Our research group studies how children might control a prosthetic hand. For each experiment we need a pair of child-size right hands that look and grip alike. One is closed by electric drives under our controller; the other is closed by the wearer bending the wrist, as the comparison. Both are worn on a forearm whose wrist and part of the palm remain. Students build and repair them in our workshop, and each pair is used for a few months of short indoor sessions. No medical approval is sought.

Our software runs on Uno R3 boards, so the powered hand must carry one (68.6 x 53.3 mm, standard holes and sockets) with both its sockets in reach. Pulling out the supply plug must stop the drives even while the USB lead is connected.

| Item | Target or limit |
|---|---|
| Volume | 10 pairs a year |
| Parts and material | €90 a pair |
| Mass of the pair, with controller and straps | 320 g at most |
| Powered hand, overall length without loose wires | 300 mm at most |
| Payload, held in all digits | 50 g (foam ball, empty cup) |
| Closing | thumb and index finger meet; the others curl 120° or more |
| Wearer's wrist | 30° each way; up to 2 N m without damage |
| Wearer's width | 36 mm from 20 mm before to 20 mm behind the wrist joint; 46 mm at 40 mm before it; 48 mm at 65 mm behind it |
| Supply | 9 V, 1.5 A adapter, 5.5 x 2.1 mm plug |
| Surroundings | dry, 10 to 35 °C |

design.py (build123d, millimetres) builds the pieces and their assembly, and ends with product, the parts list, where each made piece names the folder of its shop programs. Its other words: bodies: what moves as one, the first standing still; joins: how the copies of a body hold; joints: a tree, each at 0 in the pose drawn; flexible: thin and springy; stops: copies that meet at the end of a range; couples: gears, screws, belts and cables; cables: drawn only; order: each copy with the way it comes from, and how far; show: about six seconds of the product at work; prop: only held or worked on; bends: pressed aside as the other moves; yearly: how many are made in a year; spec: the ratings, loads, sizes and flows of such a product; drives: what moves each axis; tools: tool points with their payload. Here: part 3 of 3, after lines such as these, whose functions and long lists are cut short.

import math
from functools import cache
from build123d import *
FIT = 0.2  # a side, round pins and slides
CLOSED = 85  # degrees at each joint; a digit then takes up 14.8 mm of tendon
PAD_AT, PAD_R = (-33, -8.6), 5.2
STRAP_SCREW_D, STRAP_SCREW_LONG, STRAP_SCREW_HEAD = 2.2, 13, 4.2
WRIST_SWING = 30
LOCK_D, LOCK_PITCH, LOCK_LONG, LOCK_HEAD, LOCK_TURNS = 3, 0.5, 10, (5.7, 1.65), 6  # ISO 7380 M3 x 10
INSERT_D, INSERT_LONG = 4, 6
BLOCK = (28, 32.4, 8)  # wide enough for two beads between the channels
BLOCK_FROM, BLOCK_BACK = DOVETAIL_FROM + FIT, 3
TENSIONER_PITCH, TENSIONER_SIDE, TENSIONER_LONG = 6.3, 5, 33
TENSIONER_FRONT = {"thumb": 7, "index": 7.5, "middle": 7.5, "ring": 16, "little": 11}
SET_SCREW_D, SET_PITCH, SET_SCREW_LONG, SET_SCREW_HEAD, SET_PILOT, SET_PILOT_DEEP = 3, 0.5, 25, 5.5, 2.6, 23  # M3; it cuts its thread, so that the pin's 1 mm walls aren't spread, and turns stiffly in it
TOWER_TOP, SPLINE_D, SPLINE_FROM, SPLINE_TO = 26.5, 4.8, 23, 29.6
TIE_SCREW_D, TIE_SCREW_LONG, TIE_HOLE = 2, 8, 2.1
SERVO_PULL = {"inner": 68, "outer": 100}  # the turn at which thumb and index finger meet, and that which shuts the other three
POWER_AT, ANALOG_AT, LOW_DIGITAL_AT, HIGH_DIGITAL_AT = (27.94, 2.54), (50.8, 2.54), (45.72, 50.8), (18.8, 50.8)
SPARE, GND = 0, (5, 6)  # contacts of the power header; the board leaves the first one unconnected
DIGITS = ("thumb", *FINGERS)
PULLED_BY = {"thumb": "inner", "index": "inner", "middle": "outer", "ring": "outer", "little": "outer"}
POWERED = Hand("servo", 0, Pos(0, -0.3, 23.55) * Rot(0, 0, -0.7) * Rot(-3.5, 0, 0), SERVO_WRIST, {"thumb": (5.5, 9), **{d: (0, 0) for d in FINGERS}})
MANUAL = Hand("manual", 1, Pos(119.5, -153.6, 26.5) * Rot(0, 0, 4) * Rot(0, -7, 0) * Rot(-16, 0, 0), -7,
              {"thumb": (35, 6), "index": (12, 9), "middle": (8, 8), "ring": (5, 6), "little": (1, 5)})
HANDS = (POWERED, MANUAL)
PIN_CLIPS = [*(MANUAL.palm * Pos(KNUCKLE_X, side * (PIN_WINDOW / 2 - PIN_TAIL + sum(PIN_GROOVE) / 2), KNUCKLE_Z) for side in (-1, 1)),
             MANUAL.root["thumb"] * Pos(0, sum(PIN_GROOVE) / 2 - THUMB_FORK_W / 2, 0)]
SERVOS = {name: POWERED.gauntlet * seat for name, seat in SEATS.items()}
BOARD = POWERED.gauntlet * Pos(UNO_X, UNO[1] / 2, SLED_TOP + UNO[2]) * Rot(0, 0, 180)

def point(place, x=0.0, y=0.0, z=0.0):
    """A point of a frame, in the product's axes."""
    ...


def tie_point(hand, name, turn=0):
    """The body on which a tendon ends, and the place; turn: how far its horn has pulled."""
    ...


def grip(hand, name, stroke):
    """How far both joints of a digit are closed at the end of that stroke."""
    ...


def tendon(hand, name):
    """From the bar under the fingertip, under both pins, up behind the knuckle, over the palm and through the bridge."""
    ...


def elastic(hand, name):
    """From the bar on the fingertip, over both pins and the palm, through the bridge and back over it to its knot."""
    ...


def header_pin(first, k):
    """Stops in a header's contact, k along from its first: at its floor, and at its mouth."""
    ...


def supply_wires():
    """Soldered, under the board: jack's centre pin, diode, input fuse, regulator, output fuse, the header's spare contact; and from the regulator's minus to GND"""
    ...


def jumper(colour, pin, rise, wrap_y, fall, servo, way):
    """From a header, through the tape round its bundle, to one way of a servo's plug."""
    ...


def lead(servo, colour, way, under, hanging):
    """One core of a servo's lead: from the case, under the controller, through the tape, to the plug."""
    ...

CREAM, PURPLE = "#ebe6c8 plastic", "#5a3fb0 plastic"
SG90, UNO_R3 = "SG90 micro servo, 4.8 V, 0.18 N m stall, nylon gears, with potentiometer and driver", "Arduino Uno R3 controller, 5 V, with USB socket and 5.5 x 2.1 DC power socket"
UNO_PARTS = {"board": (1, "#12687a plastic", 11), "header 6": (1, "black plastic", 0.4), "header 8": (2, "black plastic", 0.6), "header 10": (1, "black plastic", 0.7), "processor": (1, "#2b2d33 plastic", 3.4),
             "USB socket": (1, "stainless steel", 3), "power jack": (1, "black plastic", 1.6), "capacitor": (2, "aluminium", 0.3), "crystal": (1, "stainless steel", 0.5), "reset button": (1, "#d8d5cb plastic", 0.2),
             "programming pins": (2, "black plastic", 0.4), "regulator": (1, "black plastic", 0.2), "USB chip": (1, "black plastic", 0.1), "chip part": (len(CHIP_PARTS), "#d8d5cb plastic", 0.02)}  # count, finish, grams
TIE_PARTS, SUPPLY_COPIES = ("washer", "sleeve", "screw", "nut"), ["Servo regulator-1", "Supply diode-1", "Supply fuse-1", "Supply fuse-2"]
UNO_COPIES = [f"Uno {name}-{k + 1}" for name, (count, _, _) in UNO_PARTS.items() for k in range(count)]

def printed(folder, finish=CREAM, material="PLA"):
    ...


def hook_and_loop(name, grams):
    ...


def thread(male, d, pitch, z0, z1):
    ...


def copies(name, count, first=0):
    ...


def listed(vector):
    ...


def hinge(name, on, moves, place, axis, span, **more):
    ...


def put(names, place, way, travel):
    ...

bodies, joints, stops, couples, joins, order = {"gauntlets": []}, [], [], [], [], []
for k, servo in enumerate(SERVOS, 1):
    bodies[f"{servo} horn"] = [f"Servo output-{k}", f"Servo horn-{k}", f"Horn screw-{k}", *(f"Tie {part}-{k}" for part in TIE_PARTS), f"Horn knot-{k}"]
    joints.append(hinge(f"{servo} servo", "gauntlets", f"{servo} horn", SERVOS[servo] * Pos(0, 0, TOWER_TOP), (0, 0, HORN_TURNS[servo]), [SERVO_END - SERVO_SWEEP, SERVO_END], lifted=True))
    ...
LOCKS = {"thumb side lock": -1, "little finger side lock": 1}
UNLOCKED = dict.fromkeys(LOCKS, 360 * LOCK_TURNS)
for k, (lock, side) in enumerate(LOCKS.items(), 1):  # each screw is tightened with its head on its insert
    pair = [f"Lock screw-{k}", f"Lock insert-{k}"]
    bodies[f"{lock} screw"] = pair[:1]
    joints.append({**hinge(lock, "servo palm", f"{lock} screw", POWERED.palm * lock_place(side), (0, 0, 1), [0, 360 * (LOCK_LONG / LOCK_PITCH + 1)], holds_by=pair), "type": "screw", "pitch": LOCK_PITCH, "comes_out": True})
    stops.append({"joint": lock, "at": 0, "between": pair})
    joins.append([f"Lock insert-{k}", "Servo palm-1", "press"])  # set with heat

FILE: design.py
for hand in HANDS:
    n, on_palm, wrist = hand.first, f"{hand.name} palm", f"{hand.name} wrist"
    shell, cuff, strap = ("Servo palm-1", "Servo gauntlet-1", "Palm strap") if hand is POWERED else ("Palm-1", "Gauntlet-1", "Drive strap")
    inserts = copies("Lock insert", 2) if hand is POWERED else []
    links = copies("Proximal" if hand is POWERED else "Purple proximal", 5)
    caps = copies("Wrist cap" if hand is POWERED else "Purple wrist cap", 2)
    wrist_pins, pin_clips = copies("Wrist pin", 2, 2 * n), ([] if hand is POWERED else copies("Pin clip", 3))
    knuckle_pins, thumb_pin_copy = (copies("Knuckle pin", 2), "Thumb pin-1") if hand is POWERED else (copies("Steel knuckle pin", 2), "Steel thumb pin-1")
    swing = [-WRIST_SWING - hand.wrist, WRIST_SWING - hand.wrist]
    bodies[on_palm] = [shell, *inserts, *knuckle_pins, thumb_pin_copy, *pin_clips, *copies("Bridge knot", 5, 5 * n), f"{strap}-1", f"{strap} tab-1", *copies(f"{strap} bar", 2), *copies("Strap screw", 4, 4 * n)]
    # The servo hand works with its wrist locked, and its tendons are tied so; its twin's wrist is the wearer's drive
    held = {"holds_by": ["Lock screw-1", cuff], "after": UNLOCKED} if hand is POWERED else {"holds_by": "hand"}
    joints.append(hinge(wrist, "gauntlets", on_palm, hand.gauntlet, (0, -1, 0), swing, lifted=True, **held))
    stops += [{"joint": wrist, "at": end, "between": [shell, cuff]} for end in swing]
    palm_pins = [*knuckle_pins, thumb_pin_copy]  # a steel one's head is pressed in, which keeps it from turning, and its clip keeps it in
    joins += [[pin, shell, "press" if pin_clips else "snap"] for pin in palm_pins] + [[clip, pin, "snap"] for clip, pin in zip(pin_clips, palm_pins)]
    joins += [[cap_copy, pin, "snap"] for cap_copy, pin in zip(caps, wrist_pins)]
    steps = [{"put": [shell]}, *(put([insert], hand.palm, (0, side, 0), 8) for insert, side in zip(inserts, (-1, 1)))]
    for k, (d, link) in enumerate(zip(DIGITS, links)):
        end, pin, label = f"Fingertip-{5 * n + k + 1}", f"Finger pin-{5 * n + k + 1}", f"{hand.name} {d}"
        bodies[f"{label} proximal"], bodies[f"{label} fingertip"] = [link], [end, pin, f"Fingertip knot-{5 * n + k + 1}"]
        joins += [[pin, end, "snap"], [f"Fingertip knot-{5 * n + k + 1}", end, "tie"]]
        drive, stroke = (f"{PULLED_BY[d]} servo", SERVO_PULL[PULLED_BY[d]]) if hand is POWERED else (wrist, swing[1])
        shut = grip(hand, d, stroke)
        for joint, on, moves, place, bend in ((f"{label} knuckle", on_palm, f"{label} proximal", hand.root[d], hand.bends[d][0]),
                                              (f"{label} end joint", f"{label} proximal", f"{label} fingertip", hand.tip[d], hand.bends[d][1])):
            joints.append(hinge(joint, on, moves, place, (0, -1, 0), [-bend, CLOSED - bend], lifted=True))
            # One tendon closes both joints, each as far as the work lets it, and only pulls: driven the other way it goes slack and the digit stays on its opening stops.
            # A horn draws it as a crank does: 15.2 mm at the least, and 14.7 with the locked wrist's play taken up, against 10.3 for the pinch and 14.8 for a fist.
            couples.append({"follows": joint, "drive": drive, "ratio": round((shut - bend) / stroke, 4), "cable": True})
        order.append({"group": label, "steps": [{"put": [link]}, put([end], hand.tip[d], (-1, 0, 0), 15), put([pin], hand.tip[d], (0, -1, 0), 14)]})
        steps.append(put([f"@{label}"], hand.proximal[d], (-1, 0, 0), 16))
    steps += [put([pin], hand.palm, (0, side, 0), 30) for pin, side in zip(knuckle_pins, (-1, 1))] + [put([thumb_pin_copy], hand.root["thumb"], (0, 1, 0), 19)]
    steps += [put([clip], place, (0, 0, -1), 12) for clip, place in zip(pin_clips, PIN_CLIPS)]
    order.append({"group": f"{hand.name} hand", "steps": steps})
    order += [put([cuff], hand.gauntlet, (0, 0, 1), 60), put([f"@{hand.name} hand"], hand.gauntlet, (-1, 0, 0), 25)]
    for pin, cap_copy, side in zip(wrist_pins, caps, (-1, 1)):
        order += [put([pin], hand.gauntlet, (0, -side, 0), 16), put([cap_copy], hand.gauntlet, (0, side, 0), 15)]
    if hand is POWERED:
        order += [put([f"Lock screw-{k}"], hand.palm, (0, side, 0), 12) for k, side in enumerate(LOCKS.values(), 1)]
    # Each elastic is threaded and tied stretched by a quarter, 0.6 N (2.6 N mm at the knuckle, against 2 of the finger's weight); the tendons are threaded with them, and tied last with the fingers open
    order.append({"put": copies("Fingertip knot", 5, 5 * n) + copies("Bridge knot", 5, 5 * n), "in_place": "tied"})

for k, d in enumerate(DIGITS, 1):  # a tensioner pin slides in the block; its tendon pulls it forward until the screw's head seats, and the screw sets where that is
    pin, set_screw, back = f"Tensioner pin-{k}", f"Tensioner screw-{k}", BLOCK_FROM + BLOCK[0]
    rear, place = TENSIONER_FRONT[d] + TENSIONER_LONG, tie_point(MANUAL, d)[1] * Pos(TENSIONER_LONG - 4, 0, 0)
    play, engaged = back - BLOCK_BACK - rear, rear - (back + FIT - SET_SCREW_LONG)
    bodies[f"{d} tensioner"], bodies[f"{d} tensioner screw"] = [pin, f"Tendon knot-{k}"], [set_screw]
    joints.append({**hinge(f"{d} take-up", "gauntlets", f"{d} tensioner", place, (1, 0, 0), [0, play], holds_by="load"), "type": "slide"})
    joints.append({**hinge(f"{d} setting", f"{d} tensioner", f"{d} tensioner screw", place, (1, 0, 0), [round(travel * 360 / SET_PITCH) for travel in (-play, engaged + SET_PITCH)], holds_by=[set_screw, pin]),  # the thread's friction holds it
                   "type": "screw", "pitch": SET_PITCH, "after": {f"{d} take-up": play}, "comes_out": True})
    stops += [{"joint": f"{d} take-up", "at": 0, "between": [set_screw, "Tensioner block-1"]}, {"joint": f"{d} take-up", "at": play, "between": [pin, "Tensioner block-1"]}]
    joins.append([f"Tendon knot-{k}", pin, "tie"])

order += [{"group": "tensioner", "steps": [{"put": ["Tensioner block-1"]}, put(copies("Tensioner pin", 5), MANUAL.gauntlet, (-1, 0, 0), 30), put(copies("Tensioner screw", 5), MANUAL.gauntlet, (1, 0, 0), 28)]},
          put(["@tensioner"], MANUAL.gauntlet, (1, 0, 0), 75), put(["Retention clip-1"], MANUAL.gauntlet, (1, 0, 0), 25), {"put": copies("Tendon knot", 5), "in_place": "tied"},
          put(["Board sled-1"], POWERED.gauntlet, (1, 0, 0), 35), put(SUPPLY_COPIES, BOARD, (0, 0, 1), 12), put(UNO_COPIES, BOARD, (0, 0, 1), 30)]
for k, place in enumerate(SERVOS.values(), 1):
    order += [{"group": f"horn {k}", "steps": [{"put": [f"Servo horn-{k}"]}, *(put([f"Tie {part}-{k}"], place, (0, 0, -1 if part == "nut" else 1), 12) for part in TIE_PARTS)]},
              put([f"Servo case-{k}", f"Servo output-{k}"], place, (0, 0, 1), 30), put([f"@horn {k}"], place, (0, 0, 1), 12), put([f"Horn screw-{k}"], place, (0, 0, 1), 12)]
order += [{"put": copies("Horn knot", 2), "in_place": "tied"}, put(copies("Servo plug", 2), Location(), (0, 0, 1), 10), {"put": copies("Splice wrap", 2) + copies("Tape wrap", 3), "in_place": "wound"},
          {"put": ["Front strap-1", "Rear strap-1", "Palm strap-1"], "in_place": "threaded"}, {"put": ["Palm strap tab-1"], "in_place": "threaded"},  # the palm strap's halves are only laid round, and then clamped
          put(copies("Palm strap bar", 2), POWERED.palm, (0, 0, -1), 12),
          *({"group": f"drive half {k}", "steps": [{"put": [f"Drive strap bar-{k}"]}, {"put": [half], "in_place": "wound"}]} for k, half in ((2, "Drive strap-1"), (1, "Drive strap tab-1"))),
          *(put([f"@drive half {k}"], MANUAL.palm, (0, 0, -1), 15) for k in (2, 1)), *(put(copies("Strap screw", 4, 4 * hand.first), hand.palm, (0, 0, -1), 15) for hand in HANDS),
          put(["Carton-1"], POWERED.gauntlet, (1, 0, 0), 110), put(["Front roll-1"], MANUAL.gauntlet, (0, 0, -1), 30), put(["Rear roll-1"], MANUAL.gauntlet, (0, 0, -1), 30)]
joins += [["Retention clip-1", "Gauntlet-1", "snap"],
          ["Board sled-1", "Servo gauntlet-1", "glue"], ["Uno board-1", "Board sled-1", "glue"],  # hot glue; the dovetail, the keel and the pegs take a pull on the plugs
          *([part, "Board sled-1", "glue"] for part in SUPPLY_COPIES),  # a dab of silicone each
          ["Front strap-1", "Servo gauntlet-1", "tie"], ["Rear strap-1", "Servo gauntlet-1", "tie"],  # looped through the slots and hooked on themselves
          ["Gauntlet-1", "Front roll-1", "rests"], ["Gauntlet-1", "Rear roll-1", "rests"]]

GROUND, SUPPLY, SIGNAL = -1, 0, 1  # the ways of a servo's plug
CORES = (("#5b3320", GROUND), ("#b8322a", SUPPLY), ("#e07a2e", SIGNAL))
INNER_LEAD = [(72, -20.5, 40.5), (84, -16, 38), (97, -14, 36), (103, -20, 34.6)], [(76, -47, 33), (65, -56, 28), (58, -66, 18), (58, -78, 9), (63, -88, 3)]
OUTER_LEAD = [(78, 25, 37), (92, 20, 36), (101, 5, 35), (106, -12, 33.5), (104, -21, 33.4)], [(66, -48, 27), (48, -56, 19), (38, -66, 10), (40, -82, 3), (50, -98, 2), (64, -112, 2), (80, -122, 2.5)]

product = {
    "name": "Printed prosthetic hand with two micro servos, and its wrist-driven twin",
    "yearly": 10,
    "pieces": {
        "Servo gauntlet": printed("servo_gauntlet"), "Gauntlet": printed("gauntlet"), "Servo palm": printed("servo_palm"), "Palm": printed("palm"),
        "Proximal": printed("proximal", material="PA6"), "Purple proximal": printed("proximal", PURPLE, "PA6"), "Fingertip": printed("fingertip"),
        "Finger pin": printed("finger_pin"), "Knuckle pin": printed("knuckle_pin"), "Thumb pin": printed("thumb_pin"), "Wrist pin": printed("wrist_pin"),
        "Wrist cap": printed("wrist_cap"), "Purple wrist cap": printed("wrist_cap", PURPLE),
        "Tensioner block": printed("tensioner_block", PURPLE), "Tensioner pin": printed("tensioner_pin"), "Retention clip": printed("retention_clip", "#f07a35 plastic"),
        "Board sled": printed("board_sled"), "Palm strap bar": printed("palm_strap_bar", "black plastic"), "Drive strap bar": printed("drive_strap_bar", "black plastic"),
        "Lock screw": {"bought": f"ISO7380 M{LOCK_D}x{LOCK_LONG}", "finish": "blackened steel"}, "Lock insert": {"bought": f"INSERT M{LOCK_D}x{INSERT_LONG}"},
        "Steel knuckle pin": {"bought": "steel clevis pin 4 mm with a 6 mm head, cut to 26.8 and grooved", "material": "steel", "finish": "zinc steel", "grams": 2.7},
        "Steel thumb pin": {"bought": "steel clevis pin 4 mm with a 6 mm head, cut to 16.5 and grooved", "material": "steel", "finish": "zinc steel", "grams": 1.7},
        "Pin clip": {"bought": "DIN 6799 retaining clip, size 2.3", "material": "steel", "finish": "blackened steel", "grams": 0.1},
        "Tensioner screw": {"bought": "DIN 7516 D countersunk thread-cutting screw M3 x 25", "material": "steel", "finish": "zinc steel", "grams": 1.1, "threads": thread(True, SET_SCREW_D, -SET_PITCH, -1.65, -SET_SCREW_LONG)},
        "Servo case": {"bought": SG90, "material": "ABS", "finish": "#1f3aa8 plastic", "grams": 8.5},
        "Servo output": {"bought": SG90, "material": "PA6", "finish": "white plastic", "grams": 0.5, "threads": thread(False, 2, 0.4, SPLINE_TO, SPLINE_TO - 5)},
        "Servo horn": {"bought": "four-arm horn for a micro servo's 4.8 mm spline", "material": "PA6", "finish": "white plastic", "grams": 0.6},
        "Horn screw": {"bought": "ISO7045 M2x5"},
        "Tie screw": {"bought": f"ISO7045 M{TIE_SCREW_D}x{TIE_SCREW_LONG}"}, "Tie washer": {"bought": f"ISO7089 M{TIE_SCREW_D}"}, "Tie nut": {"bought": f"ISO4032 M{TIE_SCREW_D}"},
        "Tie sleeve": {"bought": "plain spacer for M2, 3 x 2.2 x 4", "material": "stainless steel 304", "finish": "stainless steel", "grams": 0.1},
        "Strap screw": {"bought": f"TAPPING {STRAP_SCREW_D}x{STRAP_SCREW_LONG}", "finish": "blackened steel"},
        "Servo regulator": {"bought": "MP1584 step-down module, 7 to 28 V in, fixed 5 V 3 A out, 22 x 17", "material": "FR4", "finish": "#1d6b3c plastic", "grams": 2},
        "Supply diode": {"bought": "SB240 Schottky diode, 40 V 2 A", "finish": "black plastic", "grams": 0.3},
        "Supply fuse": {"bought": "MF-R090 resettable fuse, 30 V, holds 0.9 A, trips at 1.8 A", "finish": "#d9b13a plastic", "grams": 0.4},
        **{f"Uno {name}": {"bought": UNO_R3, "finish": finish, "grams": grams} for name, (_, finish, grams) in UNO_PARTS.items()},
        "Front strap": hook_and_loop("strap, 19 mm", 1.9), "Rear strap": hook_and_loop("strap, 19 mm, long", 2),
        "Palm strap": hook_and_loop("strap, 15 mm, loop half", 1), "Palm strap tab": hook_and_loop("strap, 15 mm, hook half", 0.6),
        "Drive strap": hook_and_loop("strap, 38 mm, loop half with a sewn eye", 2), "Drive strap tab": hook_and_loop("strap, 38 mm, hook half with a sewn eye", 1.7),
        # Strap stock, rolled up in the wrist-driven gauntlet until one length is cut to the wearer's forearm and threaded through the slots
        "Front roll": hook_and_loop("strap, 50 x 400, rolled up", 11), "Rear roll": hook_and_loop("strap, 50 x 550, rolled up", 15),
        "Carton": {"bought": "folding carton 160 x 35 x 26", "material": "card", "finish": "#9a958c paint", "grams": 9, "prop": True},
        "Tape wrap": {"bought": "PVC tape, 20 mm", "material": "PVC", "finish": "white plastic", "grams": 0.2, "flexible": True},
        "Splice wrap": {"bought": "PVC tape, 30 mm", "material": "PVC", "finish": "white plastic", "grams": 0.4, "flexible": True},
        "Servo plug": {"bought": "three-way servo plug, 2.54 mm", "material": "PA6", "finish": "black plastic", "grams": 0.4},
        "Fingertip knot": {"bought": "knot in the 1 mm elastic cord", "material": "rubber", "finish": "black rubber", "grams": 0.02},
        "Bridge knot": {"bought": "two half hitches in the 1 mm elastic cord", "material": "rubber", "finish": "black rubber", "grams": 0.02},
        "Tendon knot": {"bought": "knot in the 0.9 mm braided nylon cord", "material": "fabric", "finish": "#f2703c plastic", "grams": 0.02},
        "Horn knot": {"bought": "hitches round a sleeve in the 0.9 mm braided nylon cord", "material": "fabric", "finish": "#f2703c plastic", "grams": 0.04},
    },
    "bodies": bodies,
    "joins": joins,
    "joints": joints,
    "stops": stops,
    "couples": couples,
    # With friction 0.35 on the pins and 0.2 along the cords, a digit needs 1.7 N at its horn: closing empty takes 0.05 N m of the outer servo and 0.035 of the inner.
    # At stall thumb and index finger press with 0.5 N each, the other three with 0.3. The hand takes a 50 g cup in all its digits: 0.13 N m draws that grip tight,
    # and as the friction then helps, 0.045 N m keeps it. A pinch alone holds 35 g.
    "drives": [{"joint": f"{servo} servo", "by": [f"Servo case-{k}", f"Servo output-{k}"], "rated": 0.05, "peak": 0.18, "speed": 500, "brake": False} for k, servo in enumerate(SERVOS, 1)],
    "tools": [{"on": f"Fingertip-{DIGITS.index(d) + 1}", "at": listed(point(POWERED.tip[d], PAD_AT[0], 0, PAD_AT[1] - PAD_R)), "payload_kg": 0.05} for d in ("index", "middle")],  # an estimate: a foam ball or an empty cup

    # Input: the Uno's usual plug-in adapter, 9 V 1.5 A (7 to 12 V will do), at the barrel jack. It and the USB lead are unplugged
    # Logic rail: 5 V, 0.05 A, from the Uno's own diode and regulator, or from the computer's USB port behind the Uno's fuse.
    # Servo rail: from the jack's centre pin through a Schottky diode, a fuse, the 5 V 3 A step-down module and a second fuse to the power header's spare contact; a reversed adapter gives nothing.
    # It shares only ground with the Uno, whose own diode lies between VIN and the jack. So USB can't feed it, and pulling the barrel plug cuts the drives
    # Both servos draw 0.35 A closing, and 1.3 A at 4.85 V for the 2 s of a stall (0.87 A at the jack). Each fuse holds 0.9 A for good, passes such a stall, and trips at 1.8 A:
    # under what the jack (2.5 A), the supply wires (22 AWG), the header's contacts (3 A), and the leads and jumpers (26 AWG, 2 A) bear.
    # A grip is timed, and needs no sensor: 2 s after a move the Uno sends only every fourth pulse, which leaves a blocked servo 0.045 N m and 0.16 A.
    # Inner servo: H-bridge and potentiometer in its case; brown, red and orange lead to its plug; white jumper to GND, green to the spare contact, orange to D9.
    # Outer servo: H-bridge and potentiometer in its case; brown, red and orange lead to its plug; black jumper to GND, blue to the spare contact, in one crimped pin with the green, purple to D6.
    # There is no brake, fan or other sensor. The jumpers are loose pins in the servos' plugs, keyed only by colour and held by the tape.
    "cables": [
        *(cord(hand, d) for hand in HANDS for d in DIGITS for cord in (tendon, elastic)),
        *supply_wires(),
        *(lead("inner", colour, way, *INNER_LEAD) for colour, way in CORES),
        *(lead("outer", colour, way, *OUTER_LEAD) for colour, way in CORES),
        jumper("#e8e8e8", header_pin(POWER_AT, GND[0]), [(94, 21, 60), (100, 9, 59), (106, 0, 58), (114, -7, 60), (128, -10, 64), (144, -11, 70), (156, -15, 81)], -0.75,
               [(143, -64, 86), (137, -73, 79), (132, -80, 66), (124, -81, 51), (112, -73, 35)], "inner", GROUND),
        jumper("#1f9d55", header_pin(POWER_AT, SPARE), [(109, 28, 59), (122, 32, 57), (136, 30, 60), (149, 21, 66), (157, 4, 76), (158, -15, 84)], 0.75,
               [(144, -62, 87), (136, -69, 79), (127, -73, 70), (116, -76, 57), (107, -73, 38)], "inner", SUPPLY),
        jumper("#d9803a", header_pin(HIGH_DIGITAL_AT, 8), [(95, -28, 61), (100, -38, 53), (104, -48, 42), (106, -59, 35), (106, -68, 30)], None, [], "inner", SIGNAL),
        jumper("#1b1b20", header_pin(POWER_AT, GND[1]), [(93, 28, 59), (106, 31, 59), (118, 25, 62), (131, 15, 66), (144, 7, 66), (154, -3, 61), (161, -16, 55)], -1.5,
               [(182, -53, 38), (180, -63, 33), (173, -75, 29), (163, -87, 23), (150, -98, 17), (137, -105, 11)], "outer", GROUND),
        jumper("#24468f", header_pin(POWER_AT, SPARE), [(106, 21.5, 59), (110, 16, 58.5), (116, 11.5, 58.5), (127, 5, 62), (140, -3, 65), (151, -11, 63), (160, -20, 57)], 0,
               [(187, -54, 35), (190, -68, 24), (181, -84, 18), (166, -95, 15), (145, -103, 11)], "outer", SUPPLY),
        jumper("#3d2a80", header_pin(LOW_DIGITAL_AT, 1), [(88, -27, 62), (98, -29, 62), (110, -29, 64), (124, -29, 67), (140, -27, 66), (152, -26, 61), (161, -26, 56)], 1.5,
               [(187, -52, 38), (191, -63, 27), (191, -78, 18), (184, -91, 13), (172, -102, 10), (156, -107, 8), (140, -109, 7)], "outer", SIGNAL),
    ],
    "bends": [["Palm strap-1", "Carton-1"], ["Palm strap tab-1", "Carton-1"]],
    "order": order,
    "show": [{"move": {"inner servo": SERVO_PULL["inner"]}, "seconds": 1.4}, {"move": {"outer servo": SERVO_PULL["outer"], "manual wrist": WRIST_SWING - MANUAL.wrist}, "seconds": 2.2},
             {"move": {"inner servo": 0, "outer servo": 0, "manual wrist": 0}, "seconds": 2.2}],
    "spec": {"grams": 290, "volts": 9},
}
